We build grounds-care machines and sell them through dealers to councils, orchards and contractors. Our customers still mow banks and ditches by hand or with machines that carry a driver, and they have had roll-overs. We want a remote-controlled tracked slope mower.

1. Volume is 600 a year. It sells in the middle of the market, so cost matters, but a breakdown on a bank costs us more.
2. It cuts a 550 mm swath. Cutting height is set from the transmitter, from 30 to 150 mm at least.
3. It works on banks up to 45 degrees, up, down and across, and stays put there with the power off.
4. It passes a 1,000 mm gate, is no longer than 1,250 mm, and clears branches at 750 mm at any cutting height.
5. It weighs no more than 175 kg, for our customers' trailer ramps.
6. It travels at 2.5 km/h or more on the level.
7. It works a six-hour day away from the mains, with no stop over ten minutes.
8. The operator stands up to 200 m away in clear view. If the signal is lost, travel stops at once and the cutter's drive cuts out.
9. Cutter tips stay under 96.5 m/s. Stones stay under the machine.
10. It works in rain, mud, dust and 35 °C, and at dusk.
11. Cutter, drives and tracks are serviced in the field with hand tools.

We have sheet-metal, machining, welding, painting and assembly shops. Our regular suppliers cover castings, forgings, mouldings, rubber, hydraulics, engines, electric drives, electronics and looms.

## Design

**What a 45 degree bank asks**

I add up the main groups first: chassis 46 kg, tracks 20, wheels and sprockets 18, travel drives 15, engine 16, generator 7, deck 20, lift 10, electrics 10. That is 162 kg. On 45 degrees the pull along the slope is 162 x 9.81 x sin 45 = 1,124 N. Going up, the two drives share it. Going across, the tracks carry it sideways. Nose up, the weight also moves back over the rear idlers, so every kilogram wants to be low and forward.

**Energy**

Batteries alone lose at once. Six hours at 4.4 kW is 26 kWh, some 175 kg of lithium packs at 150 Wh/kg, which is as much as the whole machine may weigh. I take a 224 cc petrol engine with a vertical shaft and refill it.

The blade sits directly on the crankshaft. A 550 mm cut at 3,600 rpm would run at 104 m/s, so the governor is sealed at 3,200 rpm: pi x 0.55 x 3,200 / 60 = 92 m/s.

**Engine on the deck, or in the frame**

With the engine fixed in the frame, a blade drive would have to follow the deck through its full height. I put the engine on a folded bed on the deck, and the two rise together. The price is 43 kg on the lift and a higher centre of mass at long cuts.

Taking travel from an engine that moves would need long hoses or sliding shafts, so I make it electric. A belt with 100 and 80 mm pulleys turns a 1,500 W generator at 4,000 rpm. At 28 V that is 54 A, against 2 x 26 A for the travel motors on the steepest bank. Two 12 Ah batteries in series cover the peaks.

**Width, and where the drives go**

Each side of the cut needs 8 mm to the deck wall, 2.5 of wall, 4.5 of air, 4 of side plate and 8 to the track. So 550 + 2 x 27 + 2 x 148 of track gives 900 mm.

A motor and gearbox in line across the machine would be over 200 mm long, and only 143 lies between side plate and the legs of the generator cover. A worm reducer 88 deep fits, with its motor lying fore and aft. At axle height its case would hang 55 mm above the ground. I raise the sprocket to 292 mm, the track becomes a triangle, and the case clears the ground by 237.

The nine-tooth sprocket pulls at 86 mm radius, so each side needs 1,124 x 0.086 / 2 = 48 N m. A 500 W motor through 45:1 gives 52 N m rated and 90 at the controller's limit. The 4 N m left over for rolling and mud is thin for continuous work. Holding asks 48 / 45 = 1 N m at the worm. Vibration can make a worm creep, so each has a 4 N m spring brake that closes without current.

The raised sprocket costs wrap: atan(182 / 276) + atan(182 / 520) = 53 degrees, so only one or two teeth pull. They are 15 mm high and reach past the track's steel cores into pockets 17 deep.

**Carrying the track's side load**

Across the slope the lower track carries most of the weight. With the centre of mass 250 mm high its share is (376 + 250) / 752 = 83 %, so it takes about 935 N sideways at the ground, 160 mm below the top of its beam. That is 150 N m, trying to fold a 4 mm side plate. A knee on the beam and another inside the plate, both 6 mm S355, pass it to a 40 x 25 tube. This runs forward between side plate and inner rail, which are both welded to the front member. I expect the front idler to give about 4 mm, to be tested.

Three 160 mm wheels a side run between the track's guide horns, each on two sealed 6204 bearings. The idler axles slide in slots, with a tension stud at both ends so that they stay square.

**Lifting the deck level**

Four 270 mm arms carry the deck as a parallelogram, and two actuators turn the front pair. At the top the arms lie only about 10 degrees off the line between their deck joints. The deck alone would then steer the rear arms on only 48 mm of leverage, and every bit of play would show. A tie rod on 65 mm cranks, nearly square to them there, keeps the arms in step. Each rod is two lapped halves, set and tightened once the deck hangs level.

At full height the deck asks 43 x 9.81 x 0.268 = 113 N m. On a 110 mm actuator arm that is about 1,020 N, against 2 x 1,500 N. The 75 mm stroke gives cuts from 20 to 180 mm in 12.5 s. The screws lock themselves.

**Processes at 600 a year**

Press tools would not pay on so many different plates. Frame, box, deck and levers are laser cut, bent where needed and welded in jigs: S355 for side plates, those two knees and the lift's levers and arms, S235 for beams and deck, 2 mm DC01 for box and fenders. Tabs locate the deck hangers. The six wheels are one pattern, 3,600 castings a year, so they are sand cast and only their working faces are turned. Hubs, pins and pulleys are turned from bar. Bores that welding would pull out of round are reamed afterwards. Engine, gearmotors, actuators, tracks and electrics are bought.

**Keeping water out and signals in**

Batteries, controller, relay board, contactor and fuses sit in a welded box at the rear. It has a gasket under the switch panel, filters on both vents, an 80 mm fan and two drain valves. A steel box blocks radio, so one aerial stands under it and one in the left vent. The three leads to the engine, one of which brings back the generator's charge, make a sideways loop that follows the deck. The lamp leads run in the channels between inner rail and side plate.

Loss of signal opens the contactor, closes the brakes, earths the ignition and shuts the fuel valve. Two 4 mm spring pins drive the blade. At 4 kN each on a 28 mm radius they shear at about 220 N m, a third of what bends the crankshaft.

**Assembly and service**

The painted chassis gets wheels, gearmotors and lift. The deck is built up with engine, generator and belt, raised from below and pinned to the four arms. Sprockets, tracks, electrics, lamps and fenders follow, and the blade comes last. In the field the blade comes off with one M10 bolt. With the adapter off too, a new belt passes through the deck's centre hole.

**Check against the brief**

- Swath 550 mm: met. Cut 20 to 180 mm: met up to 30 degrees, missed on steeper banks, where it is limited to 70, as below.
- Climbing 45 degrees: to be tested. Rated torque is 8 % over the bare slope pull, and rolling and mud may use that up; the 90 N m are for short pulls only, as the motors heat up. If it is used up, a 50:1 reducer must replace the 45:1, at 2.7 km/h on the level.
- Standing nose up: with the rear idlers 348 mm behind the middle, like the front ones before it, the mower would tip at 43 degrees with the deck high. They stand at 448, which adds no overall length. I put the centre of mass 89 mm behind the middle and 250 high at a 73 mm cut, so it tips at atan(359 / 250) = 55 degrees. At a 180 mm cut it is atan(349 / 280) = 51, met on paper. Six degrees is not much on rough ground; a tilt test comes first. Until it bears this out, the tilt sensor holds the deck at 70 or lower above 30 degrees. It also stops climbing at 45 and shuts down at 50. With only 53 degrees of wrap on the sprocket, the test must also show that no tooth jumps at full pull.
- Across the slope: atan(376 / 280) = 53 degrees at the highest cut, met on paper. Nose down: atan(447 / 280) = 58, met likewise.
- Engine at 45 degrees: not shown. Its maker has to confirm that it keeps its oil supply and doesn't flood at any heading; otherwise another engine is needed.
- Holding with power off: the brakes meet it, 4 N m against 1. The lugs' grip is to be tested, since 45 degrees ask a friction of tan 45 = 1 on wet grass. Bare rubber can't be counted on for that, so each lug carries a steel spike, 10 mm high and screwed into the rubber. The model stands on turf, with the spikes under it sunk in, so only those on the rest of the track show. The spikes will mark paving and may slide on a metal trailer ramp: loading is to be tried with them.
- Size: 900 wide and 1,098 long, or 1,113 with the tracks fully stretched. Standing on its spikes it is 630 high at the highest cut, 689 with the transmitter riding on top. Met.
- Mass: 162 kg, or about 163 with a flywheel brake. That is only 7 % under the limit on an estimate, so the first machine is to be weighed. The rating plate says 162 kg, as people load by it; the 141.5 kg that I had aimed at is missed.
- Speed: 91 rpm x 0.54 m is 2.9 km/h on the level, met. It falls to 2.2 at rated load.
- Six-hour day: needs refills. Whether a hot engine cools enough to be filled within ten minutes isn't shown; if not, the tank must move away from it. On a long 45 degree climb the travel motors' 52 A, with 3 for brakes, lamps, fan and coils, take 1 more than the generator's 54, so the battery's charge is to be watched in tests. The 1.5 l tank lasts under an hour at full load. At full charge the generator also takes at least 1.5 of the engine's 4.4 kW from the blade.
- Range of 200 m, rain, mud, dust, heat and light at dusk: to be tested.
- Lost signal: the circuit cuts both drives. How soon has to be worked out from the receiver's fail-safe delay and the brakes' closing time. Someone beside the machine opens the same stop circuit by hand. A rotary switch would be slow to find and turn, so the main switch is a red mushroom button that latches when struck. Turned to release, it moves nothing until both sticks are centred. The ignition stays earthed until the engine is started anew, as it could otherwise catch again while the blade runs down. Safety approval has yet to accept that one button is both main switch and emergency stop. A quick stop of the blade is missed: it has no clutch or brake, so its run-down is to be timed. The engine needs a flywheel brake that closes with the stop circuit, strong enough for blade and generator. With the flywheel they have about 0.042 kg m2 at 335 rad/s, so a stop in three seconds asks 0.042 x 335 / 3 = 4.7 N m. What brake the engine's maker can fit, and what holds it open while the engine runs, has to be worked out.
- Tip speed: 92 m/s at 3,200 rpm, but 3,350 would reach the limit of 96.5. How far the governor lets the unloaded engine rise is to be measured, and may ask a lower setting. Stones: to be tested, above all in reverse, when the front flaps swing outward. The deck's front lip stops them with their edges 57 mm below its top. The blade runs 126 - 73 = 53 below it, so they still reach 4 mm lower than the blade, which is little. The rear hem has the same 4 mm; if stones get out, both must reach lower.
- Field service: blade and tracks met, with one bolt and with idlers that slide 25 mm inward; changing the belt or a travel gearmotor is to be tried.
- Cost: not costed; parts and shop hours are to be priced before release.
- Breakdowns: the life of belt, tracks and motor brushes has yet to be worked out.

You will not find the flywheel brake in the model that follows. It holds up the release, since it keeps someone from being hurt.

design.py (build123d, millimetres) builds the pieces and their assembly, and ends with product, the parts list, where each made piece names the folder of its shop programs. Its other words: bodies: what moves as one, the first standing still; joins: how the copies of a body hold; joints: a tree, each at 0 in the pose drawn; loops: pins that close a linkage; couples: gears, screws, belts and cables; rolls: how it runs on the floor; cables: drawn only; order: each copy with the way it comes from, and how far; show: about six seconds of the product at work; along: threaded on before the wire is fixed; yearly: how many are made in a year; spec: the ratings, loads, sizes and flows of such a product; drives: what moves each axis; tools: tool points with their payload; unit: two parts of one bought reducer or screw. Part 1 of 4:

FILE: design.py
"""Remote-controlled tracked slope mower, 550 cut. x points to the lamps, y to the left, z up; copy 1 of a pair is on the right."""

import math

from build123d import *


SIDES = (-1, 1)
UP = (Align.CENTER, Align.CENTER, Align.MIN)
DOWN = (Align.CENTER, Align.CENTER, Align.MAX)
CORNER = (Align.MIN, Align.MIN)
CLEAR = {3: 3.4, 4: 4.5, 5: 5.5, 6: 6.6, 8: 9, 10: 11}  # clearance holes, ISO 273 medium
PITCH = {3: 0.5, 4: 0.7, 5: 0.8, 6: 1, 8: 1.25, 10: 1.5}  # ISO coarse threads
CLINCH = {4: (5.4, 7.9, 2), 5: (6.4, 8.7, 2), 6: (8.7, 11, 4)}  # clinch nuts: shank, body, height
FLANGED = {6: (10, 6.6, 14.2), 8: (13, 8.1, 18), 10: (15, 9.2, 22.3)}  # DIN 6921: across flats, height, flange

# Stock
THIN, SHEET, PLATE, BAR = 1.5, 2, 4, 8
PLATE_BEND = 5  # inside radius in the 4 plate

# Running gear
TRACK_Y, TRACK_W, TRACK_PITCH, TRACK_LINKS = 376, 148, 60, 37
BAND, TREAD, STRIP_W, STRIP_H = 14, 16, 22, 19  # the track's band, the lugs on it, and the strip between them
CORD = 6  # steel cords above the inner face
SPIKE = 10  # height of the steel spike on each lug; on turf it sinks in, and the lugs stand on z = 0
POCKET, POCKET_DEEP, HORNS_W = (33, 27), 17, 60  # for the sprocket's teeth, at mouth and floor; over the guide horns
WHEEL_R, RIM_W, RIM_T, WEB_T = 80, 30, 6, 5  # the rim runs on the lands beside the pockets
WHEEL_HUB_D, WHEEL_HUB_W, WHEEL_SHOULDER_D = 62, 40, 41
BEARING_BORE, BEARING_D, BEARING_W, BEARING_RACE = 20, 47, 14, 28.6  # 6204-2RS
BEARING_SEAT, BEARING_PIN = BEARING_D - 0.02, BEARING_BORE - 0.02  # N7 for the ring that turns, g6 for the one that stands
CLIP_D, CLIP_SLOT = 49.5, 1.85  # DIN 472 47
AXLE_Z = WHEEL_R + BAND + TREAD
BEAM_X, IDLER_X = -50, 398  # middle of the track beams, and the idlers from there; they reach further back than forward, against tipping nose up
WHEELS_X = (BEAM_X - IDLER_X, BEAM_X, BEAM_X + IDLER_X)
AXLE_L, AXLE_COLLAR_D, AXLE_THREAD = 72, 26, 24
SPACER_L = AXLE_L / 2 - BEARING_W
SPROCKET = (-172, 292)
SPROCKET_TEETH, SPROCKET_T, TOOTH_H = 9, 8, 15  # the teeth reach past the cores
HUB_D, HUB_SPIGOT_D, HUB_L, HUB_Y = 50, 44, 44, 346  # sprocket hub
OUTPUT_D, OUTPUT_KEY_W, OUTPUT_KEY_TOP = 25, 8, 15.8  # reducer shaft, DIN 6885 key
SHAFT_D, KEY_W, KEY_TOP, END_WASHER = 20, 6, 12.8, 4  # generator shaft, DIN 6885 key
KEY_L, SPROCKET_KEY_L = 25, 32
BEAM_TOP, BEAM_LOW, BEAM_END, BEAM_FOLD, SHELF_END = 50, -40, 438, 295, 415  # about the middle axle
BEAM_SLOT = (144, RIM_W + 8)  # for the road wheel
WEB_WINDOWS, WEB_WINDOW_H = [(102, 105), (312, 60)], 46  # from the middle axle, and length
MUD_SLOT, MUD_SLOTS_X = (70, 22), (-285, -175, 0, 175, 285)  # clear of gussets and outer knee
TENSION_IN, TENSION_OUT = 25, 15
LUG_X, LUG_R, LUG_T, STUD_OUT, STUD_L = 260, 18, 6, 15, 150
BLOCK, BLOCK_L, BLOCK_NOSE, BLOCK_THREAD = 25, 52, 14, 16

# Chassis
SIDE_Y = 290  # inner face of the side plates
SIDE_OUT = SIDE_Y + PLATE
SIDE_LOW = 150
WEB_Y, FLANGE_Y = TRACK_Y - AXLE_L / 2, TRACK_Y + AXLE_L / 2  # as the axle bolts draw them; the jig welds them 0.6 further apart
SIDE_WINDOWS = [((-310, 180), (-240, 260)), ((-110, 190), (45, 270))]
GUSSETS_X, GUSSET_H, RIB, RIB_Z = (-385, 170), 66, (5, 66), 280  # the track passes between gusset and rib
RAIL_Y, RAIL_TOP, RAIL_LOW, RAIL_REAR = 246, 403, 330, -24
CAP_REAR = 190
MEMBER_X, MEMBER_T, MEMBER_W, MEMBER_CREASE = 310, 3, 40, 357
MEMBER_HOLE, MEMBER_HOLE_D = (222, 380), 18
KNEE_X, KNEE_T, KNEE_FOOT, KNEE_TOP, KNEE_LOW = 76, 6, 44, 272, 240  # the knees lap on the two faces of the side plate
TORQUE_TUBE_L, TORQUE_TUBE_TOP, REAR_KNEE = MEMBER_X - KNEE_X - KNEE_T, 336, (100, 102)
RAIL_HOLE, LEAD_HOLE = (299, 381), 12  # the lamp's lead, in grommets
FRONT_TUBE, FRONT_BUMPER = (20, 40), (403, 335)
FRONT_STRAIGHT, FRONT_BEND_R, FRONT_SWEEP, FRONT_TIP = 590, 110, 50, 70
REAR_TUBE, REAR_BUMPER, REAR_BUMPER_L = (40, 25), (-602, 491.5), 776
TUBE_WALL, TUBE_R, VENT_D, VENT_Y = 2, 3, 4, 360
BUMPER_CAP = (56, 38)

# Control box
BOX_REAR, BOX_FRONT, BOX_TOP, BOX_LIP = -498, -253, 470, 26
BOX_LOW, BOX_HEM = 252, 232  # the floor, and the edge of its flange
WELL_X, WELL_Y, WELL_R = -383, 172, 22  # the notch that the generator rises through
BAY_X = -369  # wall behind each travel motor
PANEL_SCREWS = [(y, z) for z in (BOX_TOP - 17, BOX_HEM + 8) for y in (-243, 0, 243)]
GASKET, GASKET_FITTED, GASKET_R = 3, 2, 3  # foam behind the switch panel
SEAT_W, SEAT_LOW = 12, BOX_LOW + 1.5  # it stands on the bend of the floor
GASKET_OUTSIDE, GASKET_INSIDE = (SIDE_Y - 1, BOX_HEM, BOX_TOP - 2 * SHEET), (SIDE_Y - SEAT_W, BOX_LOW - SHEET, BOX_TOP - BOX_LIP)  # half its width, bottom and top
DRAIN_D, DRAIN_AT = 10, (-484, 270)
CONTROLS_Z, DISPLAY_Y, SELECTOR_Y, BUTTONS_Y = 398, 196, 99, (29, -39)
DISPLAY_CUT = (57, 24)
FAN_AT, FAN_S, FAN_T, FAN_P, FAN_FLANGE = (-412, 387), 80, 25, 71.5, 4
FILTER_T = 5  # behind each vent
GROMMET_HOLE, BAY_GROMMET, WELL_GROMMET = 25, (212, 412), (0, 372)
BAY_LEADS = {"motor": (10, 0, -4.4), "lift": (6, -4, 4.6), "lamp": (4, 2.2, 6.3), "brake": (4, 6.3, 2.4)}  # diameter and place in the grommet
WELL_LEADS = {"charge": (6.5, 0, -4.6), "earth": (6.5, -4.2, 2.4), "engine": (7, 4.2, 2.4)}
RECEIVER_AT, AERIAL_AT, AERIAL_HOLE = (0, 420), (-440, -235), 11  # both aerials stand outside the steel box: under it, and in the left vent
BATTERY, BATTERY_X, POLES = (98, 151, 95), -434, (-34, 58)  # 12 V 12 Ah block
PAD_FITTED, STRAP_SET = 7, 2  # foam of 10, and slots for the strap's bolts, take up the 2 by which a battery may be over or under size
BATTERY_Y, POLE = BATTERY[1] / 2 + PAD_FITTED, (10, 12, 6)
STRAP_W, STRAP_FOOT, STRAP_LIP, STRAP_BOLT_Y = 26, 28, 26, 181
CONTROLLER_AT, CONTROLLER, CONTROLLER_HOLES = (-84, 401), (128, 84, 38), (116, 60)
BOARD_AT, BOARD, BOARD_HOLES, BOARD_RISE = (84, 398), (128, 88, 1.6), (120, 80), 8
POWER_PLUGS = {"supply": (-48, 34), "lift": (-14, 34), "lamps": (14, 34), "contactor": (27, 34), "engine": (45, 34)}  # no two are alike
SIGNAL_PLUGS = {"fan": (-32, -37), "panel": (12, -37), "receiver": (41, -37)}
BAY_Y, BAY_HOLES, BAY_ROWS = 232, 76, (296, 352)  # contactor and fuses, on the left
CONTACTOR, FUSES, STUDS = (60, 48, 62), (62, 56, 30), (36, 28)

# Fenders
FENDER_REAR, FENDER_FRONT, FENDER_SEAT = -332, -27, 434
FENDER_CREST, FENDER_DIP = (-228, 498, 190), (-105, FENDER_SEAT, 140)  # corners of the arch, with their radii
CHANNEL_Y, POST_HOLE_Z = (RAIL_Y + SIDE_Y) / 2, 342  # the lamp's lead passes the fender post
FENDER_SCREW, SKIRT_SCREW = (-44, CHANNEL_Y), (-311, 423)
SKIRT_LOW, SKIRT_JOG_X, SKIRT_JOG, SKIRT_JOG_L = 392, -176, 33, 57

# Lamps
HOOD_X, HOOD_TOP, HOOD_DEEP = 350, 485, 46
HOOD_RISE = HOOD_TOP - RAIL_TOP - 4 * SHEET  # of the face, between its bends
HOOD_FOOT, HOOD_HEAD, HOOD_EDGE = (118, 268), (176, 304), 23  # across at the foot and at the top; the upright outer edge
LAMP_X, LAMP_Y, HOOD_BOLT_Y, LAMP_LEAD_Y = 330, 212, 150, 236
LOUVRES, LOUVRE_PITCH, LOUVRE_W = 8, 7.5, 4.5

# Deck lift
FRONT_PIVOT, REAR_PIVOT = (261, 350), (35, 360)
LIFT_SHAFT, LIFT_PIN = (-38, 144), (-54, 100)  # on the lever, from its pivot
LIFT_TUBE_D, LIFT_TUBE_WALL = 22, 3
ARM_L, ARM_DROOP = 270, 32
TIE_R, TIE_ANGLE = 65, -70
TIE_BOLTS, TIE_SET = 32, 3  # each tie rod is two lapped halves, whose slots set its length by so much either way
LEVER_Y, EAR_Y, ARM_Y = 236.5, 295.5, 177.5  # inner faces
PIVOT_D, PIVOT_HUB_D, PIVOT_BUSH_D, PIVOT_BOLT_HOLE = 16, 28, 18, 10.5
PIVOT_HUB_L = LEVER_Y + BAR - ARM_Y
PIVOT_L, PIVOT_HEX, PIVOT_HEAD, PIVOT_THREAD = SIDE_Y - ARM_Y + 1.5, 22, 5, 19
JOINT_D, JOINT_BUSH_D, JOINT_GAP = 10, 12, 1.5  # shoulder screws in their bushes
ACTUATOR_AT, ACTUATOR_Y, ACTUATOR_EYE = (10, 386), (RAIL_Y + PLATE + SIDE_Y) / 2, 20
ACTUATOR_SHUT, ACTUATOR_STROKE, ACTUATOR_OFF, ACTUATOR_GLAND = 180, 75, 35, (-22, 34, 24)
EYE_D = 12  # both eyes of the actuator
PIN_D, GRIP_D, GRIP_L, GRIP_THREAD = 8, 16, 55, 21
GUARD_L, GUARD_H, GUARD_TILT, GUARD_SLOT = 195, 43, 15, 9
GUARD_SLOTS_X = [-32 - 18 * k for k in range(8)]

# Deck and power unit, about the crankshaft
CRANK_X, CUT_Z, DECK_Z, BED_Z = -15, 73, 126, 190
CUT_D, CHAMBER_D, DECK_T, DECK_DEEP, DECK_NOSE, DECK_LIP = 550, 566, 2.5, 66, 388, 32
OUTLET_DEEP, OUTLET_X = 57, (-170, -110)  # the clippings leave under the rear hem, which is still 4 below the blade
DECK_R = CHAMBER_D / 2 + DECK_T
HANGER_FOOT, HANGER_TAB = 64, 30
FLAPS, FLAP_W, FLAP_PITCH, FLAP_DROP, FLAP_ROD = 7, 80.2, 80.8, 50, (369, -15)  # pushed together they leave 4.6; in reverse they swing out until the lip stops them, level with the rear hem
FLAP_ROD_D, FLAP_ROD_THREAD = 8, 12
BED_X, BED_Y, BED_FOOT_Y, BED_T = (-300, 140), 133, 164, 3
BED_WINDOW, BED_WINDOWS = (70, 8), [(x, -42) for x in (-120, -10, 80)]  # too narrow for a finger
BELT_GUARD_TOP, BELT_GUARD_LOW, BELT_GUARD_BOLT = 20, 48, (10, 100)  # its flanges; its bolts, from the end of the bed
BED_BOLTS = [(x, side * 151) for side in SIDES for x in (-195, -45, 105)]
ENGINE_BOLTS = [(101.5 * math.cos(math.radians(a)), 101.5 * math.sin(math.radians(a))) for a in (0, 120, 240)]  # three on 203
GENERATOR_X = -203.4  # for an AX 26 belt
GENERATOR_BOLTS, GENERATOR_FOOT = [(x, y) for x in (-35, 35) for y in (-78, 78)], 8
BELT_IN, BELT_OUT = 20, 25  # the generator's travel, to fit the belt and to tighten it
CRANK_D, CRANK_KEY_W, CRANK_KEY_TOP, CRANK_L = 25, 8, 15.8, 80
PULLEY_TOP, PULLEY_L, PULLEY_W, PULLEY_HUB_D, GROOVE_DEEP = -8, 30, 20, 46, 12
ENGINE_PULLEY_D, GENERATOR_PULLEY_D = 100, 80  # at the pitch line
BELT_W, BELT_H, BELT_BACK, BELT_ANGLE = 13, 8, 3.3, 34  # section A, in the ISO 4183 groove for pulleys under 118
BELT_Z = PULLEY_TOP - PULLEY_L + PULLEY_W / 2
BLADE_W, BLADE_EDGE, BLADE_BEVEL, DRIVE_PINS = 56, 130, 30, 56
DRIVE_PIN_D = 4  # the pins shear at 220 N m, a third of what bends the crankshaft
BLADE_TIP = math.sqrt((CUT_D / 2) ** 2 - (BLADE_W / 2) ** 2)  # its leading corners sweep the cut
ADAPTER_D, ADAPTER_FLANGE_D, ADAPTER_FLANGE_T = 44, 78, 10
ADAPTER_Z = CUT_Z + PLATE
ADAPTER_L = BED_Z + PULLEY_TOP - PULLEY_L - ADAPTER_Z
COVER_Z, COVER_X, COVER_LEG_X, COVER_LAP = 410, (-320, -165), (-282, -192), 28
LEG_X, LEG_W, LEG_FLANGE = sum(COVER_LEG_X) / 2, COVER_LEG_X[1] - COVER_LEG_X[0], 14
COVER_BOLTS, LEAD_CLIP_Z = [(x, 160) for x in (-26, 26)], 360  # from the middle of the leg
REGULATOR, REGULATOR_Z, REGULATOR_BOLTS, REGULATOR_STUDS = (90, 110, 44), 260, 52, 16  # on the right leg, in the engine's draught

# Engine, from its mounting face
SHROUD_Z, STARTER_TOP, STARTER_R, STARTER_FOOT_R = (160, 220), 282, 76, 100
STARTER_FEET = (120, 240, 0)
TANK_CAP, OIL_CAP = (152, 132, 230), (-4, -133, 150)
HANDLE_AT, HANDLE_WAY = (-101, -81, 260), 62
STARTER_MOTOR, STARTER_MOTOR_R, MUFFLER_X = (-78, 68), 27, -10
CRANK_KEYS_Z = (PULLEY_TOP - PULLEY_L / 2, 20 - CRANK_L)

# Transmitter
TRANSMITTER_AT = (-252, 27)
GIMBALS, SCREEN = [(s * 41, 80) for s in SIDES], (0, 20)

# Worm gearmotors
REDUCER_W, REDUCER_R, REDUCER_SPIGOT, REDUCER_PCD, WORM_OFF = 88, 55, 68, 94, 50
MOTOR_D, MOTOR_X, MOTOR_SOCKET, REDUCTION = 84, (-192, -62), 90, 45
BRAKE_X, SHAFT_SLOT = (58, 100), 32
REDUCER_Y = SIDE_Y - REDUCER_W / 2


def polar(radius, angle):
    return radius * math.cos(math.radians(angle)), radius * math.sin(math.radians(angle))


def plus(a, b):
    return tuple(p + q for p, q in zip(a, b))


def minus(a, b):
    return tuple(p - q for p, q in zip(a, b))


def heading(a, b):
    return math.degrees(math.atan2(b[1] - a[1], b[0] - a[0]))


def grid(size, about=(0, 0)):
    return [(about[0] + a * size[0] / 2, about[1] + b * size[1] / 2) for a in SIDES for b in SIDES]


# Places that follow from the sizes
ARM_END, TIE_END = polar(ARM_L, 180 + ARM_DROOP), polar(TIE_R, TIE_ANGLE)
FRONT_HANG, REAR_HANG = plus(FRONT_PIVOT, ARM_END), plus(REAR_PIVOT, ARM_END)
FRONT_TIE, REAR_TIE = plus(FRONT_PIVOT, TIE_END), plus(REAR_PIVOT, TIE_END)
ROD_EYE = plus(FRONT_PIVOT, LIFT_PIN)
ACTUATOR_L, ACTUATOR_RISE = math.dist(ACTUATOR_AT, ROD_EYE), heading(ACTUATOR_AT, ROD_EYE)
FRONT_HANGER_Y, REAR_HANGER_Y = LEVER_Y - JOINT_GAP - BAR, ARM_Y - JOINT_GAP - BAR
TIE_Y, TIE_L, TIE_RISE = ARM_Y + BAR + JOINT_GAP, math.dist(REAR_PIVOT, FRONT_PIVOT), heading(REAR_PIVOT, FRONT_PIVOT)
REDUCER_BOLTS = [polar(REDUCER_PCD / 2, 45 + 90 * k) for k in range(4)]
BELT_GUARD_BOLTS = [(end + way * BELT_GUARD_BOLT[0], s * BELT_GUARD_BOLT[1]) for end, way in zip(BED_X, (1, -1)) for s in SIDES]
TRACK_WHEELS = [(WHEELS_X[0], AXLE_Z), (WHEELS_X[2], AXLE_Z), SPROCKET]
TOOTH_PHASE = heading(TRACK_WHEELS[1], SPROCKET) - 90  # a tooth stands where the front run meets the sprocket


# Sketch helpers
def outline(*corners):
    """A closed outline through corners (x, y) or (x, y, radius)."""
    with BuildSketch() as shape:
        Polygon(*[c[:2] for c in corners], align=None)
        for x, y, *radius in corners:
            if radius:
                fillet(shape.vertices().sort_by_distance((x, y, 0))[0], radius[0])
    return shape.sketch


def folded(t, *corners):
    """The section of a folded sheet, t thick to the left of a line through corners; the bends are (x, y, inside radius)."""
    points = [Vector(*c[:2]) for c in corners]
    lefts = [(b - a).normalized().rotate(Axis.Z, 90) for a, b in zip(points, points[1:])]
    near, far = [], []
    for point, corner, a, b in zip(points, corners, lefts[:1] + lefts, lefts + lefts[-1:]):
        other, to_left = point + (a + b) * (t / (1 + a.dot(b))), a.cross(b).Z > 0
        near.append((point.X, point.Y, *[r + t * to_left for r in corner[2:]]))
        far.append((other.X, other.Y, *[r + t * (not to_left) for r in corner[2:]]))
    return outline(*near, *far[::-1])


def fold(plane, a, b, t, angle, radius):
    """The bend on the edge a to b of a sheet that lies on the plane, and the plane of the leg beyond it, on the edge's left."""
    start, end = plane.from_local_coords(a), plane.from_local_coords(b)
    way, thick = (end - start).normalized(), plane.z_dir * t
    axis = Axis(start + plane.z_dir * (t + radius if angle > 0 else -radius), way if angle > 0 else -way)
    bend = Solid.revolve(Face(Wire.make_polygon([start, end, end + thick, start + thick])), abs(angle), axis)
    turn = Axis((0, 0, 0), axis.direction)
    return bend, Plane(axis.position + (start - axis.position).rotate(turn, abs(angle)), way, plane.z_dir.rotate(turn, abs(angle)))


def link(a, ra, b, rb):
    """Two eyes and the tangents between them."""
    way, spread = heading(a, b), math.degrees(math.acos((ra - rb) / math.dist(a, b)))
    on = lambda centre, radius, turn: plus(centre, polar(radius, way + turn))
    with BuildSketch() as shape:
        with BuildLine():
            Line(on(a, ra, -spread), on(b, rb, -spread))
            ThreePointArc(on(b, rb, -spread), on(b, rb, 0), on(b, rb, spread))
            Line(on(b, rb, spread), on(a, ra, spread))
            ThreePointArc(on(a, ra, spread), on(a, ra, 180), on(a, ra, -spread))
        make_face()
    return shape.sketch


def holes(d, *places):
    with BuildSketch() as shape:
        with Locations(*places):
            Circle(d / 2)
    return shape.sketch


def keyed_bore(d, width, top):
    with BuildSketch() as shape:
        Circle(d / 2)
        Rectangle(top, width, align=(Align.MIN, Align.CENTER))
    return shape.sketch


def turned(*profile):
    """The half section (radius, z) of a round piece, on the XZ plane."""
    return Plane.XZ * outline(*profile)


# Chassis
def make_side_plate():
    seat_x, seat_z = REAR_BUMPER[0] + REAR_TUBE[0] / 2, REAR_BUMPER[1] - REAR_TUBE[1] / 2
    fork_x, fork_low, fork_top = FRONT_BUMPER[0] - FRONT_TUBE[0] / 2, FRONT_BUMPER[1] - FRONT_TUBE[1] / 2, FRONT_BUMPER[1] + FRONT_TUBE[1] / 2 + 0.3
    bumper_arm = [(-524, BOX_TOP, 22), (-537, 503, 8), (seat_x, 503), (seat_x, seat_z), (-620, seat_z), (-620, 449, 3), (BOX_REAR, 398, 16)]
    foot = [(BOX_REAR, BOX_HEM, 6), (-405, 213, 4), (-405, SIDE_LOW, 20), (297, SIDE_LOW, 12), (297, 232, 12), (190, 248, 10)]
    nose = [(190, 300, 10), (423, 300, 6), (423, fork_low), (fork_x, fork_low), (fork_x, fork_top), (423, fork_top), (423, 365, 4), (354, 365, 22), (330, RAIL_TOP, 20)]
    motor_gap = [(-85, RAIL_TOP, 10), (-100, 350, 14), (BOX_FRONT, 350, 14), (BOX_FRONT, BOX_TOP)]
    with BuildPart() as plate:
        with BuildSketch():
            add(outline(*bumper_arm, *foot, *nose, *motor_gap))
            with Locations(FAN_AT):
                with BuildSketch(mode=Mode.PRIVATE) as vent:
                    for radius in (36, 23):
                        Circle(radius)
                        Circle(radius - 7, mode=Mode.SUBTRACT)
                    with Locations(Rot(0, 0, 0), Rot(0, 0, 90)):
                        Rectangle(80, 6, mode=Mode.SUBTRACT)
                    Circle(AERIAL_HOLE / 2)
                add(vent.sketch, mode=Mode.SUBTRACT)
            add(holes(CLEAR[4], *grid((FAN_P, FAN_P), FAN_AT)), mode=Mode.SUBTRACT)
            add(holes(REDUCER_SPIGOT + 0.4, SPROCKET), mode=Mode.SUBTRACT)
            with Locations(SPROCKET):
                Rectangle(SHAFT_SLOT, WHEEL_R, align=(Align.CENTER, Align.MIN), mode=Mode.SUBTRACT)  # the gearmotor lifts out here
            add(holes(CLEAR[8], *[plus(SPROCKET, p) for p in REDUCER_BOLTS]), mode=Mode.SUBTRACT)
            add(holes(PIN_D + 0.4, ACTUATOR_AT), mode=Mode.SUBTRACT)
            add(holes(PIVOT_BOLT_HOLE, FRONT_PIVOT, REAR_PIVOT), mode=Mode.SUBTRACT)
            add(holes(20, REAR_HANG, REAR_TIE), mode=Mode.SUBTRACT)  # a key reaches the shoulder screws
            for low, high in SIDE_WINDOWS:
                with Locations(low):
                    RectangleRounded(*minus(high, low), 20, align=CORNER, mode=Mode.SUBTRACT)
        extrude(amount=PLATE)
    return plate.part


def beam_side(top):
    """The outline that the beam's flange and its web share, with the axle hole and the tension slots."""
    with BuildSketch() as side:
        add(outline((-BEAM_END, BEAM_LOW, 36), (BEAM_END, BEAM_LOW, 36), (BEAM_END, top, 36), (-BEAM_END, top, 36)))
        Circle(CLEAR[10] / 2, mode=Mode.SUBTRACT)
        with GridLocations(2 * IDLER_X + TENSION_OUT - TENSION_IN, 1, 2, 1):
            SlotCenterToCenter(TENSION_IN + TENSION_OUT, CLEAR[10], mode=Mode.SUBTRACT)
    return side.sketch


def make_track_beam():
    wide, shelf = FLANGE_Y + PLATE - SIDE_OUT, WEB_Y - SIDE_OUT + 2
    with BuildPart() as beam:
        with BuildSketch(Plane.YZ):
            add(folded(PLATE, (wide, 30), (wide, BEAM_TOP, PLATE_BEND), (0, BEAM_TOP)))
        extrude(amount=BEAM_FOLD, both=True)
        with BuildSketch(Plane.XZ.offset(-wide)):
            add(beam_side(36))
        extrude(amount=PLATE)
        with BuildSketch(Plane.XY.offset(BEAM_TOP)):
            add(outline((-SHELF_END, 0), (SHELF_END, 0), (SHELF_END, shelf, 6), (-SHELF_END, shelf, 6)))
        extrude(amount=-PLATE)
        with BuildSketch(Plane.XY.offset(BEAM_TOP)):
            with Locations((0, TRACK_Y - SIDE_OUT)):
                RectangleRounded(*BEAM_SLOT, 5)
            with Locations(*[(x, shelf / 2 - 2) for x in MUD_SLOTS_X]):
                SlotOverall(*MUD_SLOT)
        extrude(amount=-PLATE, mode=Mode.SUBTRACT)
    return beam.part


def make_beam_web():
    with BuildPart() as web:
        with BuildSketch():
            add(beam_side(BEAM_TOP - PLATE))
            for x, long in WEB_WINDOWS:
                with Locations((-x, 3), (x, 3)):
                    SlotOverall(long, WEB_WINDOW_H, mode=Mode.SUBTRACT)
        extrude(amount=PLATE)
    return web.part


def make_gusset():
    with BuildPart() as gusset:
        extrude(outline((0, 0), (42, 0), (42, 8, 3), (RIB[0], GUSSET_H, 3), (0, GUSSET_H)), amount=PLATE)
    return gusset.part


def make_side_rib():
    wide, high = RIB
    with BuildPart() as rib:
        extrude(outline((0, 0), (2, 0), (wide, 8, 3), (wide, high - 8, 3), (2, high), (0, high)), amount=PLATE)
    return rib.part


def make_outer_knee():
    """It stands on the track beam and hands the track's side load up to the inner knee."""
    high = KNEE_TOP - AXLE_Z - BEAM_TOP
    with BuildPart() as knee:
        extrude(outline((0, 0), (KNEE_FOOT, 0), (KNEE_FOOT, high - 16, 8), (KNEE_FOOT - 16, high, 8), (0, high)), amount=KNEE_T)
    return knee.part


def make_inner_knee():
    """It closes the torque tube's end and reaches down the side plate; x points inward, from the tube's top."""
    wide, high = REAR_TUBE[0], TORQUE_TUBE_TOP - KNEE_LOW
    with BuildPart() as knee:
        extrude(outline((0, 0), (wide, 0), (wide, 14 - high, 8), (wide - 14, -high, 8), (0, -high)), amount=KNEE_T)
    return knee.part


def make_rear_knee():
    """It props the side plate against the box floor; x points inward, from their corner."""
    wide, high = REAR_KNEE
    with BuildPart() as knee:
        extrude(outline((0, -4), (4, 0), (wide, 0), (wide, -10, 4), (10, -high, 4), (0, -high)), amount=PLATE)
    return knee.part


def make_torque_tube():
    """It closes the channel between side plate and inner rail, and twists against the front member."""
    with BuildPart() as tube:
        extrude(Plane.YZ * tube_section(REAR_TUBE), amount=TORQUE_TUBE_L)
    return tube.part


def make_tension_lug():
    with BuildPart() as lug:
        with BuildSketch():
            with Locations((STUD_OUT, 0)):
                Circle(LUG_R)
            Rectangle(STUD_OUT, 2 * LUG_R, align=(Align.MIN, Align.CENTER))
            Rectangle(LUG_R, 2 * LUG_R, align=(Align.MAX, Align.CENTER), mode=Mode.SUBTRACT)
            add(holes(CLEAR[10], (STUD_OUT, 0)), mode=Mode.SUBTRACT)
        extrude(amount=LUG_T)
    return lug.part


def make_inner_rail():
    with BuildPart() as rail:
        with BuildSketch():
            add(outline((RAIL_REAR, RAIL_LOW), (MEMBER_X, RAIL_LOW, 8), (MEMBER_X, RAIL_TOP), (RAIL_REAR, RAIL_TOP)))
            add(holes(PIVOT_D + 0.3, FRONT_PIVOT, REAR_PIVOT), mode=Mode.SUBTRACT)
            add(holes(PIN_D + 0.4, ACTUATOR_AT), mode=Mode.SUBTRACT)
            add(holes(LEAD_HOLE, RAIL_HOLE), mode=Mode.SUBTRACT)
        extrude(amount=PLATE)
    return rail.part


def make_rail_cap():
    with BuildPart() as cap:
        Box(MEMBER_X - CAP_REAR, SIDE_Y - RAIL_Y - PLATE, PLATE, align=UP)
    return cap.part


def make_fender_post():
    with BuildPart() as post:
        with BuildSketch(Plane.XZ):
            add(folded(PLATE, (0, RAIL_LOW - FENDER_SEAT), (0, 0, PLATE), (-36, 0)))
        extrude(amount=(SIDE_Y - RAIL_Y) / 2, both=True)
        with Locations((FENDER_SCREW[0] - RAIL_REAR, 0, 0)):
            Hole(CLINCH[6][0] / 2, PLATE)
        extrude(Plane.YZ * holes(LEAD_HOLE, (0, POST_HOLE_Z - FENDER_SEAT)), amount=-PLATE, mode=Mode.SUBTRACT)
    return post.part


def make_front_member():
    lip = plus((0, MEMBER_CREASE - RAIL_TOP), polar(30, -70))
    with BuildPart() as member:
        with BuildSketch(Plane.XZ):
            add(folded(MEMBER_T, (MEMBER_W, 0), (0, 0, MEMBER_T), (0, MEMBER_CREASE - RAIL_TOP, MEMBER_T), lip))
        extrude(amount=SIDE_Y, both=True)
        for d, y in ((CLEAR[8], LAMP_Y), (CLEAR[8], HOOD_BOLT_Y), (LEAD_HOLE, LAMP_LEAD_Y)):
            with Locations(*[(LAMP_X - MEMBER_X, side * y, 0) for side in SIDES]):
                Hole(d / 2, MEMBER_T)
        with BuildSketch(Plane.YZ):
            add(holes(MEMBER_HOLE_D, *[(side * MEMBER_HOLE[0], MEMBER_HOLE[1] - RAIL_TOP) for side in SIDES]))
        extrude(amount=MEMBER_T, mode=Mode.SUBTRACT)
    return member.part


def tube_section(size):
    with BuildSketch() as section:
        RectangleRounded(*size, TUBE_R)
        RectangleRounded(size[0] - 2 * TUBE_WALL, size[1] - 2 * TUBE_WALL, TUBE_R - TUBE_WALL, mode=Mode.SUBTRACT)
    return section.sketch


def make_front_bumper():
    with BuildPart() as bumper:
        with BuildLine() as path:
            middle = Line((0, 0), (0, FRONT_STRAIGHT / 2))
            swept = JernArc(middle @ 1, middle % 1, FRONT_BEND_R, FRONT_SWEEP)
            Line(swept @ 1, swept @ 1 + (swept % 1) * FRONT_TIP)
        sweep(Plane.XZ * tube_section(FRONT_TUBE), path.wire())
        mirror(about=Plane.XZ)
    return bumper.part


def make_rear_bumper():
    with BuildPart() as bumper:
        extrude(Plane.XZ * tube_section(REAR_TUBE), amount=REAR_BUMPER_L / 2, both=True)
        with Locations(*[(0, side * VENT_Y, -REAR_TUBE[1] / 2) for side in SIDES]):
            Cylinder(VENT_D / 2, TUBE_WALL, align=UP, mode=Mode.SUBTRACT)  # vents for welding
    return bumper.part


def make_bumper_cap():
    with BuildPart() as cap:
        with BuildSketch():
            RectangleRounded(*BUMPER_CAP, 6)
        extrude(amount=PLATE)
    return cap.part


# Control box
def make_box_top():
    """Its origin is on the top face, at the rear."""
    front, well = BOX_FRONT - BOX_REAR, WELL_X - BOX_REAR
    with BuildPart() as top:
        with BuildSketch(Plane.XZ):
            add(folded(SHEET, (front, 0), (0, 0, SHEET), (0, -BOX_LIP)))
        extrude(amount=SIDE_Y, both=True)
        extrude(outline((well, -WELL_Y, WELL_R), (front, -WELL_Y), (front, WELL_Y), (well, WELL_Y, WELL_R)), amount=-SHEET, mode=Mode.SUBTRACT)
        extrude(Plane.YZ * holes(CLINCH[5][0], *[(y, z - BOX_TOP) for y, z in PANEL_SCREWS[:3]]), amount=SHEET, mode=Mode.SUBTRACT)
    return top.part


def make_box_floor():
    """Its origin is on the underside, at the rear."""
    with BuildPart() as floor:
        with BuildSketch(Plane.XZ):
            add(folded(SHEET, (SHEET, BOX_HEM - BOX_LOW), (SHEET, 0, SHEET), (BAY_X + 4 - BOX_REAR, 0)))
        extrude(amount=SIDE_Y, both=True)
        extrude(Plane.YZ * holes(CLINCH[5][0], *[(y, z - BOX_LOW) for y, z in PANEL_SCREWS[3:]]), amount=SHEET, mode=Mode.SUBTRACT)
        with BuildSketch():
            with Locations(*[(BATTERY_X - BOX_REAR, side * STRAP_BOLT_Y) for side in SIDES]):
                SlotCenterToCenter(2 * STRAP_SET, CLEAR[6])
        extrude(amount=SHEET, mode=Mode.SUBTRACT)
        extrude(holes(AERIAL_HOLE, minus(AERIAL_AT, (BOX_REAR, 0))), amount=SHEET, mode=Mode.SUBTRACT)
        extrude(holes(DRAIN_D, *[(DRAIN_AT[0] - BOX_REAR, side * DRAIN_AT[1]) for side in SIDES]), amount=SHEET, mode=Mode.SUBTRACT)
    return floor.part


def make_box_wall():
    """Its origin is on the floor, in the middle of the face toward the engine."""
    leg, high = BOX_FRONT - WELL_X, BOX_TOP - BOX_LOW - 2 * SHEET
    face = Plane((0, 0, -BOX_LOW - SHEET), (0, 1, 0), (1, 0, 0))
    with BuildPart() as wall:
        extrude(folded(SHEET, (leg, -WELL_Y), (0, -WELL_Y, WELL_R), (0, WELL_Y, WELL_R), (leg, WELL_Y)), amount=high)
        with BuildSketch(Plane(face.origin, (1, 0, 0), (0, -1, 0))):
            add(outline((WELL_R + 5, BOX_LOW), (leg, BOX_LOW), (leg, SKIRT_LOW), (WELL_R + 5, SKIRT_LOW, 10)))
            add(holes(CLINCH[6][0], (SKIRT_SCREW[0] - WELL_X, SKIRT_SCREW[1])))
        extrude(amount=WELL_Y + SHEET, both=True, mode=Mode.SUBTRACT)
        with BuildSketch(face):
            add(holes(GROMMET_HOLE, WELL_GROMMET))
            add(holes(CLINCH[4][0], *grid(CONTROLLER_HOLES, CONTROLLER_AT)))
            add(holes(4.2, *grid(BOARD_HOLES, BOARD_AT)))  # clinch standoffs M3
        extrude(amount=-SHEET, mode=Mode.SUBTRACT)
    return wall.part


def make_bay_wall():
    """It closes the box between the side plate and the corner of the box wall."""
    inner = WELL_Y + SHEET - WELL_R - SHEET + math.sqrt((WELL_R + SHEET) ** 2 - (WELL_X + WELL_R - BAY_X) ** 2)
    with BuildPart() as wall:
        with BuildSketch():
            add(outline((inner, BOX_LOW + SHEET), (SIDE_Y, BOX_LOW + SHEET), (SIDE_Y, BOX_TOP - SHEET), (inner, BOX_TOP - SHEET)))
            add(holes(GROMMET_HOLE, BAY_GROMMET), mode=Mode.SUBTRACT)
        extrude(amount=SHEET)
    return wall.part


def make_fuse_wall():
    """The left bay wall, which carries contactor and fuses."""
    with BuildPart() as wall:
        add(make_bay_wall())
        extrude(holes(CLINCH[4][0], *[(BAY_Y + a * BAY_HOLES / 2, z) for a in SIDES for z in BAY_ROWS]), amount=SHEET, mode=Mode.SUBTRACT)
    return wall.part


def make_switch_panel():
    with BuildPart() as panel:
        with BuildSketch():
            with Locations((0, BOX_HEM)):
                RectangleRounded(2 * SIDE_Y - 2, BOX_TOP - BOX_HEM - 2, 3, align=(Align.CENTER, Align.MIN))
            add(holes(CLEAR[5], *PANEL_SCREWS), mode=Mode.SUBTRACT)
            add(holes(19.2, *[(y, CONTROLS_Z) for y in BUTTONS_Y]), mode=Mode.SUBTRACT)
            with Locations((SELECTOR_Y, CONTROLS_Z)):  # IEC 60947-5-1, 22 mm
                Circle(22.3 / 2, mode=Mode.SUBTRACT)
                Rectangle(3.2, 13, align=(Align.CENTER, Align.MIN), mode=Mode.SUBTRACT)
            with Locations((DISPLAY_Y, CONTROLS_Z)):
                Rectangle(DISPLAY_CUT[0] + 0.3, DISPLAY_CUT[1] + 0.3, mode=Mode.SUBTRACT)
        extrude(amount=SHEET)
    return panel.part


def make_panel_seat():
    """It carries the gasket down the side plate, from the lip of the box top to the floor."""
    with BuildPart() as seat:
        Box(SEAT_W, BOX_TOP - BOX_LIP - SEAT_LOW, SHEET, align=(Align.CENTER, Align.MIN, Align.MIN))
    return seat.part


def make_panel_gasket():
    with BuildPart() as gasket:
        with BuildSketch():
            for (half, low, high), mode in ((GASKET_OUTSIDE, Mode.ADD), (GASKET_INSIDE, Mode.SUBTRACT)):
                with Locations((0, (low + high) / 2)):
                    RectangleRounded(2 * half, high - low, GASKET_R, mode=mode)
            add(holes(CLEAR[5], *PANEL_SCREWS), mode=Mode.SUBTRACT)
        extrude(amount=GASKET)
    return gasket.part


def make_battery_strap():
    """A hat over both batteries, with a hook behind each that keeps it against the box wall."""
    side, high, back = 2 * BATTERY_Y, BATTERY[2] + PAD_FITTED, -BATTERY[0] / 2
    with BuildPart() as strap:
        with BuildSketch(Plane.YZ):
            add(folded(SHEET, (-side - STRAP_FOOT, 0), (-side, 0, SHEET), (-side, high, SHEET), (side, high, SHEET), (side, 0, SHEET), (side + STRAP_FOOT, 0)))
        extrude(amount=STRAP_W / 2, both=True)
        with BuildSketch(*[Plane.XZ.offset(s * BATTERY_Y) for s in SIDES]):
            add(folded(SHEET, (back, high - STRAP_LIP), (back, high, SHEET), (0, high)))
        extrude(amount=STRAP_W / 2, both=True)
        extrude(holes(CLINCH[6][0], *[(0, s * STRAP_BOLT_Y) for s in SIDES]), amount=SHEET, mode=Mode.SUBTRACT)
    return strap.part


def make_relay_board():
    with BuildPart() as board:
        with BuildSketch():
            Rectangle(*BOARD[:2])
            add(holes(3.2, *grid(BOARD_HOLES)), mode=Mode.SUBTRACT)
        extrude(amount=BOARD[2])
    return board.part


# Fenders
def fender_arch():
    """The underside of the fender, from the side."""
    with BuildLine() as arch:
        Polyline((FENDER_REAR, BOX_TOP), FENDER_CREST[:2], FENDER_DIP[:2], (FENDER_FRONT, FENDER_SEAT))
        for x, z, radius in (FENDER_CREST, FENDER_DIP):
            fillet(arch.vertices().sort_by_distance((x, z, 0))[0], radius)
    return arch.wire()


def make_left_fender():
    inner, jog = WELL_Y - SHEET - 1, polar(SKIRT_JOG_L, SKIRT_JOG)
    plan = outline((FENDER_REAR, inner, 3), (SKIRT_JOG_X + 1, inner, 12), (SKIRT_JOG_X + jog[0] + 2, inner + jog[1], 12), (FENDER_FRONT, inner + jog[1], 3),
                   (FENDER_FRONT, 330, 70), (-150, 400, 110), (FENDER_REAR, 362, 125)) - holes(CLEAR[6] + 1, FENDER_SCREW)
    stencil = Solid.extrude(plan.face(), (0, 0, 2 * BOX_TOP))
    with BuildPart() as fender:
        for edge in (Plane.XZ * fender_arch()).edges():
            for face in Face.extrude(edge, (0, 500, 0)).intersect(stencil).faces():
                thicken(face, amount=math.copysign(SHEET, face.normal_at().Z))
    return fender.part


def make_right_fender():
    with BuildPart() as fender:
        add(mirror(make_left_fender(), about=Plane.XZ, mode=Mode.PRIVATE))
    return fender.part


def make_left_skirt():
    """The wall under the fender's inner edge; it steps outward ahead of the motor."""
    arch = fender_arch()
    under = lambda x: min(arch.positions([k / 600 for k in range(601)]), key=lambda p: abs(p.X - x)).Y
    with BuildSketch() as side:
        with BuildLine():
            add(arch)
            Polyline((FENDER_REAR, BOX_TOP), (FENDER_REAR, SKIRT_LOW), (FENDER_FRONT, SKIRT_LOW), (FENDER_FRONT, FENDER_SEAT))
        make_face()
        add(holes(CLEAR[6] + 1, SKIRT_SCREW), mode=Mode.SUBTRACT)
    between = lambda x0, x1: side.sketch & outline((x0, SKIRT_LOW), (x1, SKIRT_LOW), (x1, 2 * BOX_TOP), (x0, 2 * BOX_TOP))
    rear, slant = Plane.XZ.offset(-WELL_Y), SKIRT_JOG_L - 2
    high = under(SKIRT_JOG_X + 3) - SKIRT_LOW
    first, jog = fold(rear, (SKIRT_JOG_X, SKIRT_LOW + high), (SKIRT_JOG_X, SKIRT_LOW), SHEET, -SKIRT_JOG, SHEET)
    low = under(SKIRT_JOG_X + polar(SKIRT_JOG_L, SKIRT_JOG)[0] + 3) - SKIRT_LOW
    second, front = fold(jog, (high - low, slant), (high, slant), SHEET, SKIRT_JOG, SHEET)
    with BuildPart() as skirt:
        extrude(rear * between(FENDER_REAR + 4, SKIRT_JOG_X), amount=SHEET, dir=rear.z_dir)
        add([first, second])
        extrude(jog * outline((0, 0), (high, 0), (high, slant), (high - low, slant)), amount=SHEET, dir=jog.z_dir)
        extrude(Plane.XZ.offset(-front.origin.Y) * between(front.origin.X, FENDER_FRONT - 4), amount=SHEET, dir=rear.z_dir)
    return skirt.part


def make_right_skirt():
    with BuildPart() as skirt:
        add(mirror(make_left_skirt(), about=Plane.XZ, mode=Mode.PRIVATE))
    return skirt.part


def make_lamp_hoods():
    """Both hoods and the strip between them, in one sheet. Its origin is under the middle of the front edge."""
    corner, foot, high = 2 * SHEET, HOOD_X - MEMBER_X - 4, HOOD_RISE
    rise, face = fold(Plane.XY, (-corner, HOOD_FOOT[1]), (-corner, HOOD_FOOT[0]), SHEET, 90, SHEET)
    across = lambda y: HOOD_FOOT[1] - y
    slope = lambda h: HOOD_FOOT[0] + (HOOD_HEAD[0] - HOOD_FOOT[0]) * h / high
    edge = lambda h: min(HOOD_FOOT[1] + (HOOD_HEAD[1] - HOOD_FOOT[1]) * h / (high - HOOD_EDGE), HOOD_HEAD[1])
    over, roof = fold(face, (across(HOOD_HEAD[1]), high), (across(HOOD_HEAD[0] + 3), high), SHEET, 90, SHEET)
    with BuildPart() as hoods:
        with BuildSketch():
            add(outline((-foot, 0), (-2 * corner, 0), (-2 * corner, HOOD_FOOT[0], 1), (-corner, HOOD_FOOT[0]), (-corner, HOOD_FOOT[1]), (-foot, HOOD_FOOT[1], 4)))
            add(holes(CLEAR[8], *[(LAMP_X - HOOD_X, y) for y in (LAMP_Y, HOOD_BOLT_Y)]), mode=Mode.SUBTRACT)
            add(holes(LEAD_HOLE + 6, (LAMP_X - HOOD_X, LAMP_LEAD_Y)), mode=Mode.SUBTRACT)  # round the grommet
        extrude(amount=SHEET)
        add(rise)
        with BuildSketch(face):
            add(outline((0, 0), (across(slope(0)), 0), (across(slope(high)), high), (across(edge(high)), high), (across(edge(high)), high - HOOD_EDGE, 8)))
            for h in [high - 8 - k * LOUVRE_PITCH for k in range(LOUVRES)]:
                with Locations((across((slope(h) + 16 + edge(h) - 8) / 2), h)):
                    SlotOverall(edge(h) - slope(h) - 24, LOUVRE_W, mode=Mode.SUBTRACT)
        extrude(amount=SHEET)
        add(over)
        with BuildSketch(roof):
            Rectangle(HOOD_HEAD[1] - HOOD_HEAD[0] - 3, HOOD_DEEP - corner, align=CORNER)
        extrude(amount=SHEET)
        mirror(about=Plane.XZ)
    return hoods.part


def make_hood_cheek():  # welded on, as no punch reaches a fold there
    with BuildPart() as cheek:
        with BuildSketch():
            RectangleRounded(math.hypot(HOOD_HEAD[0] - HOOD_FOOT[0], HOOD_RISE) + 4, HOOD_DEEP, 2, align=(Align.MIN, Align.CENTER))
        extrude(amount=SHEET)
    return cheek.part


# Running gear
def wheel_side():
    """The cast face from hub to rim, with 2 degrees of draft."""
    draft, inside = math.tan(math.radians(2)), WHEEL_R - RIM_T
    return [(WHEEL_HUB_D / 2 - WHEEL_HUB_W / 2 * draft, WHEEL_HUB_W / 2), (WHEEL_HUB_D / 2, WEB_T / 2, 4), (inside, WEB_T / 2, 4), (inside + RIM_W / 2 * draft, RIM_W / 2, 2)]


def make_wheel():
    """Tread, hub faces and bore are turned."""
    hub, rim, seat, groove = WHEEL_HUB_W / 2, RIM_W / 2, BEARING_SEAT / 2, BEARING_W + CLIP_SLOT
    half = [*wheel_side(), (WHEEL_R - 1, rim), (WHEEL_R, rim - 1)]
    bore = [(WHEEL_SHOULDER_D / 2, -hub), (WHEEL_SHOULDER_D / 2, -BEARING_W), (seat, -BEARING_W), (seat, BEARING_W), (CLIP_D / 2, BEARING_W),
            (CLIP_D / 2, groove), (seat, groove), (seat, hub - 1), (seat + 1, hub)]
    with BuildPart() as wheel:
        revolve(turned(*half, *[(r, -z, *more) for r, z, *more in half[::-1]], *bore), Axis.Z)
    return wheel.part


def make_axle():
    collar, seat, end = AXLE_COLLAR_D / 2, BEARING_PIN / 2, AXLE_L - 0.3
    with BuildPart() as axle:
        revolve(turned((0, 0), (collar - 1, 0), (collar, 1), (collar, SPACER_L), (seat, SPACER_L), (seat, end - 1), (seat - 1, end), (0, end)), Axis.Z)
        for face in (Plane.XY, Plane((0, 0, end), (1, 0, 0), (0, 0, -1))):
            with Locations(face):
                add(tapped_hole(10, AXLE_THREAD), mode=Mode.SUBTRACT)
    return axle.part


def tapped_hole(d, deep):
    """A blind tapped hole up from z = 0: the thread, the drilled hole beyond it and the drill's point."""
    core, floor = (d - PITCH[d]) / 2, deep + 3 * PITCH[d]
    with BuildPart() as hole:
        revolve(turned((0, 0), (d / 2, 0), (d / 2, deep), (core, deep), (core, floor), (0, floor + core * math.tan(math.radians(20)))), Axis.Z)
    return hole.part


def sleeve(outside, bore, length, edge=0.5):
    with BuildPart() as part:
        Cylinder(outside / 2, length, align=UP)
        Hole(bore / 2)
        chamfer(part.edges().filter_by(GeomType.CIRCLE), edge)
    return part.part


def make_axle_spacer():
    return sleeve(AXLE_COLLAR_D, BEARING_BORE + 0.25, SPACER_L)


def make_tension_block():
    """Its origin is on the axle, at the beam; the stud leaves along -x."""
    with BuildPart() as block:
        with Locations((BLOCK_NOSE - BLOCK_L / 2, 0, 0)):
            Box(BLOCK_L, BLOCK, BLOCK, align=UP)
        Hole(CLEAR[10] / 2)
        with Locations(Plane((BLOCK_NOSE - BLOCK_L, 0, STUD_OUT), (0, 1, 0), (1, 0, 0))):
            add(tapped_hole(10, BLOCK_THREAD), mode=Mode.SUBTRACT)
    return block.part


def make_sprocket():
    flank = [(WHEEL_R - 6, -14.5), (WHEEL_R + CORD, -14), (WHEEL_R + TOOTH_H, -11.5, 3)]  # steep up to the cores, so that the pull doesn't lift the track
    with BuildPart() as sprocket:
        with BuildSketch():
            Circle(WHEEL_R)
            with PolarLocations(0, SPROCKET_TEETH):
                add(outline(*flank, *[(x, -y, *r) for x, y, *r in flank[::-1]]))
            with PolarLocations(52, 6):
                Circle(15, mode=Mode.SUBTRACT)
            Circle(HUB_SPIGOT_D / 2 + 0.15, mode=Mode.SUBTRACT)
        extrude(amount=SPROCKET_T)
    return sprocket.part

def make_sprocket_hub():
    step, bore, spigot = TRACK_Y - SPROCKET_T / 2 - HUB_Y, OUTPUT_D / 2, HUB_SPIGOT_D / 2
    with BuildPart() as hub:
        revolve(turned((bore + 0.5, 0), (HUB_D / 2 - 1, 0), (HUB_D / 2, 1), (HUB_D / 2, step), (spigot, step), (spigot, HUB_L - 1), (spigot - 1, HUB_L),
                       (bore + 0.5, HUB_L), (bore, HUB_L - 0.5), (bore, 0.5)), Axis.Z)
        extrude(keyed_bore(OUTPUT_D, OUTPUT_KEY_W, OUTPUT_KEY_TOP), amount=HUB_L, mode=Mode.SUBTRACT)
    return hub.part


# Deck lift; levers and arms have their origin on the pivot
def make_lift_shaft():
    with BuildPart() as shaft:
        with BuildSketch():
            Circle(LIFT_TUBE_D / 2)
            Circle(LIFT_TUBE_D / 2 - LIFT_TUBE_WALL, mode=Mode.SUBTRACT)
        extrude(amount=EAR_Y + BAR, both=True)
    return shaft.part


def bell_crank(*legs):
    """Legs (end, radius) round the pivot's eye, with a fillet in the crotch."""
    with BuildSketch() as crank:
        for end, radius in legs:
            add(link((0, 0), 24, end, radius))
        crotch = [v for v in crank.vertices() if 25 < math.hypot(v.X, v.Y) < 50]
        if crotch:
            fillet(crotch, 20)
        Circle(PIVOT_HUB_D / 2 + 0.1, mode=Mode.SUBTRACT)
    return crank.sketch


def make_lift_lever():
    with BuildPart() as lever:
        with BuildSketch():
            add(bell_crank((LIFT_SHAFT, 17), (ARM_END, 14)))
            add(link(LIFT_SHAFT, 17, LIFT_PIN, 13))
            add(link(LIFT_PIN, 13, (-8, 36), 12))
            add(holes(LIFT_TUBE_D + 0.3, LIFT_SHAFT), mode=Mode.SUBTRACT)
            add(holes(PIN_D + 0.4, LIFT_PIN), mode=Mode.SUBTRACT)
            add(holes(JOINT_BUSH_D, ARM_END), mode=Mode.SUBTRACT)
        extrude(amount=BAR)
    return lever.part


def make_lift_ear():
    with BuildPart() as ear:
        with BuildSketch():
            add(link(LIFT_SHAFT, 17, LIFT_PIN, 13))
            add(holes(LIFT_TUBE_D + 0.3, LIFT_SHAFT), mode=Mode.SUBTRACT)
            add(holes(PIN_D + 0.4, LIFT_PIN), mode=Mode.SUBTRACT)
        extrude(amount=BAR)
    return ear.part


def make_tie_crank():
    with BuildPart() as crank:
        with BuildSketch():
            add(bell_crank((TIE_END, 13)))
            add(holes(8, TIE_END), mode=Mode.SUBTRACT)  # M8
        extrude(amount=BAR)
    return crank.part


def make_rear_arm():
    with BuildPart() as arm:
        with BuildSketch():
            add(bell_crank((TIE_END, 13), (ARM_END, 14)))
            add(holes(8, TIE_END), mode=Mode.SUBTRACT)  # M8
            add(holes(JOINT_BUSH_D, ARM_END), mode=Mode.SUBTRACT)
        extrude(amount=BAR)
    return arm.part


def make_tie_rod():
    """One half, from its eye along x. The bolts of the lap are tightened once the deck hangs level."""
    with BuildPart() as rod:
        with BuildSketch():
            add(link((0, 0), 13, (TIE_L / 2 + TIE_BOLTS / 2 + TIE_SET, 0), 13))
            Circle(JOINT_BUSH_D / 2, mode=Mode.SUBTRACT)
            with Locations((TIE_L / 2, 0)):
                with GridLocations(TIE_BOLTS, 1, 2, 1):
                    SlotCenterToCenter(TIE_SET, CLEAR[8], mode=Mode.SUBTRACT)
        extrude(amount=BAR)
    return rod.part


def make_pivot_hub():
    return sleeve(PIVOT_HUB_D, PIVOT_BUSH_D, PIVOT_HUB_L)


def make_pivot_pin():
    """From the side plate inward; a spanner on its head holds it while its bolt is tightened."""
    r, corner, top = PIVOT_D / 2 - 0.02, PIVOT_HEX / 2 + 2, PIVOT_L + PIVOT_HEAD
    with BuildPart() as pin:
        with BuildSketch():
            RegularPolygon(PIVOT_HEX / 2, 6, major_radius=False)
        extrude(amount=top)
        revolve(turned((0, 0), (r - 0.5, 0), (r, 0.5), (r, PIVOT_L), (corner, PIVOT_L), (corner, top), (0, top)), Axis.Z, mode=Mode.INTERSECT)
        add(tapped_hole(10, PIVOT_THREAD), mode=Mode.SUBTRACT)
    return pin.part


def make_grip_nut():
    """It draws the actuator's rear bolt against the inner rail."""
    grip = GRIP_D / 2
    with BuildPart() as nut:
        revolve(turned((0, 0), (grip - 0.5, 0), (grip, 0.5), (grip, GRIP_L - 1), (grip - 1, GRIP_L), (0, GRIP_L)), Axis.Z)
        add(tapped_hole(PIN_D, GRIP_THREAD), mode=Mode.SUBTRACT)
    return nut.part


def eye_spacer(gap):
    """Two meet inside an eye of the actuator, so that the bolt comes tight on them and the eye keeps 0.6 of end play.

    The gap is as the bolt draws it; the jig welds it 0.6 wider."""
    long, bore, seat, collar = gap / 2, 4.25, EYE_D / 2 - 0.08, 8
    step = long - ACTUATOR_EYE / 2 - 0.3
    with BuildPart() as spacer:
        revolve(turned((bore, 0), (collar - 0.5, 0), (collar, 0.5), (collar, step), (seat, step), (seat, long - 0.5), (seat - 0.5, long), (bore, long)), Axis.Z)
    return spacer.part


def make_rod_spacer():
    return eye_spacer(EAR_Y - LEVER_Y - BAR)


def make_eye_spacer():
    return eye_spacer(SIDE_Y - RAIL_Y - PLATE)


def make_actuator_guard():
    """Its origin is on the actuator's front pin; it reaches back along -x."""
    half = (EAR_Y + BAR - LEVER_Y) / 2 + THIN
    with BuildPart() as guard:
        with BuildSketch(Plane.YZ):
            add(folded(THIN, (half, -20), (half, GUARD_H, THIN), (-half, GUARD_H, THIN), (-half, -20)))
        extrude(amount=GUARD_L, both=True)
        with BuildSketch(Plane.XZ):
            add(outline((-GUARD_L, GUARD_H), (-GUARD_L, 14, 2), (-168, 10), (-166, 4, 2), (-136, 3), (-134, -3, 2), (15, -14, 12), (13, 13, 8), (-19, 26, 4), (-19, GUARD_H)))
            Circle(PIN_D / 2 + 0.2, mode=Mode.SUBTRACT)
            with Locations(*[(x, GUARD_H) for x in GUARD_SLOTS_X]):
                SlotOverall(58, GUARD_SLOT, rotation=90, mode=Mode.SUBTRACT)
        extrude(amount=half, both=True, mode=Mode.INTERSECT)
    return guard.part


# Deck; its pieces have their origin on the crankshaft's axis
def hanger_feet():
    return [(at[0] - CRANK_X, side * (y + BAR / 2)) for at, y in ((FRONT_HANG, FRONT_HANGER_Y), (REAR_HANG, REAR_HANGER_Y)) for side in SIDES]


def make_deck_top():
    with BuildPart() as top:
        with BuildSketch(Plane.XZ):
            add(folded(DECK_T, (DECK_NOSE, -DECK_LIP), (DECK_NOSE, 0, DECK_T), (0, 0)))
        extrude(amount=CHAMBER_D / 2 - 0.5, both=True)  # the lip hangs between the walls
        Box(DECK_NOSE - 2 * DECK_T - 2, 2 * DECK_R, DECK_T, align=(Align.MIN, Align.CENTER, Align.MAX))
        Cylinder(DECK_R, DECK_T, align=DOWN)
        with BuildSketch():
            Circle(ADAPTER_D / 2 + 7)  # with the adapter off, a new belt passes here
            add(holes(CLEAR[8], *BED_BOLTS))
            with Locations(*hanger_feet()):
                Rectangle(HANGER_TAB + 0.3, BAR + 0.3)
        extrude(amount=-DECK_T, mode=Mode.SUBTRACT)
    return top.part


def make_deck_wall():
    nose = DECK_NOSE + 2
    with BuildPart() as wall:
        with BuildSketch(Plane.XY.offset(-DECK_T)):
            with Locations((DECK_NOSE, 0)):
                SlotCenterToCenter(2 * DECK_NOSE, 2 * DECK_R)
                SlotCenterToCenter(2 * DECK_NOSE, CHAMBER_D, mode=Mode.SUBTRACT)
        extrude(amount=DECK_T - DECK_DEEP)
        with BuildSketch(Plane.XZ):
            add(outline((-DECK_R - 1, 0), (-DECK_R - 1, -OUTLET_DEEP), (OUTLET_X[0], -OUTLET_DEEP, 60), (OUTLET_X[1], -DECK_DEEP, 60), (nose, -DECK_DEEP, 8), (nose, 0)))
            add(holes(CLEAR[5], FLAP_ROD), mode=Mode.SUBTRACT)
        extrude(amount=DECK_R + 1, both=True, mode=Mode.INTERSECT)
    return wall.part


def hanger(high):
    """Its origin is on the deck's top face, where a tab locates it."""
    with BuildPart() as part:
        with BuildSketch():
            add(link((0, high), 14, (0, 0), HANGER_FOOT / 2))
            Rectangle(2 * HANGER_FOOT, HANGER_FOOT, align=(Align.CENTER, Align.MAX), mode=Mode.SUBTRACT)
            Rectangle(HANGER_TAB, DECK_T, align=(Align.CENTER, Align.MAX))
            add(holes(8, (0, high)), mode=Mode.SUBTRACT)  # M8
        extrude(amount=BAR)
    return part.part


def make_front_hanger():
    return hanger(FRONT_HANG[1] - DECK_Z)


def make_rear_hanger():
    return hanger(REAR_HANG[1] - DECK_Z)


def make_flap():
    """Its origin is on the rod, round which its top is curled."""
    curl = FLAP_ROD_D / 2 + 0.4
    leaf = Plane((curl + SHEET, 0, 0), (0, -1, 0), (-1, 0, 0))
    with BuildPart() as flap:
        with BuildSketch(leaf):
            add(outline((-FLAP_W / 2, 0), (-FLAP_W / 2, -FLAP_DROP, 2), (FLAP_W / 2, -FLAP_DROP, 2), (FLAP_W / 2, 0)))
        extrude(amount=SHEET)
        add(fold(leaf, (-FLAP_W / 2, 0), (FLAP_W / 2, 0), SHEET, 280, curl)[0])
    return flap.part


def make_flap_rod():
    with BuildPart() as rod:
        Cylinder(FLAP_ROD_D / 2, CHAMBER_D, align=UP)
        with Locations(Plane.XY, Plane((0, 0, CHAMBER_D), (1, 0, 0), (0, 0, -1))):
            add(tapped_hole(5, FLAP_ROD_THREAD), mode=Mode.SUBTRACT)
    return rod.part
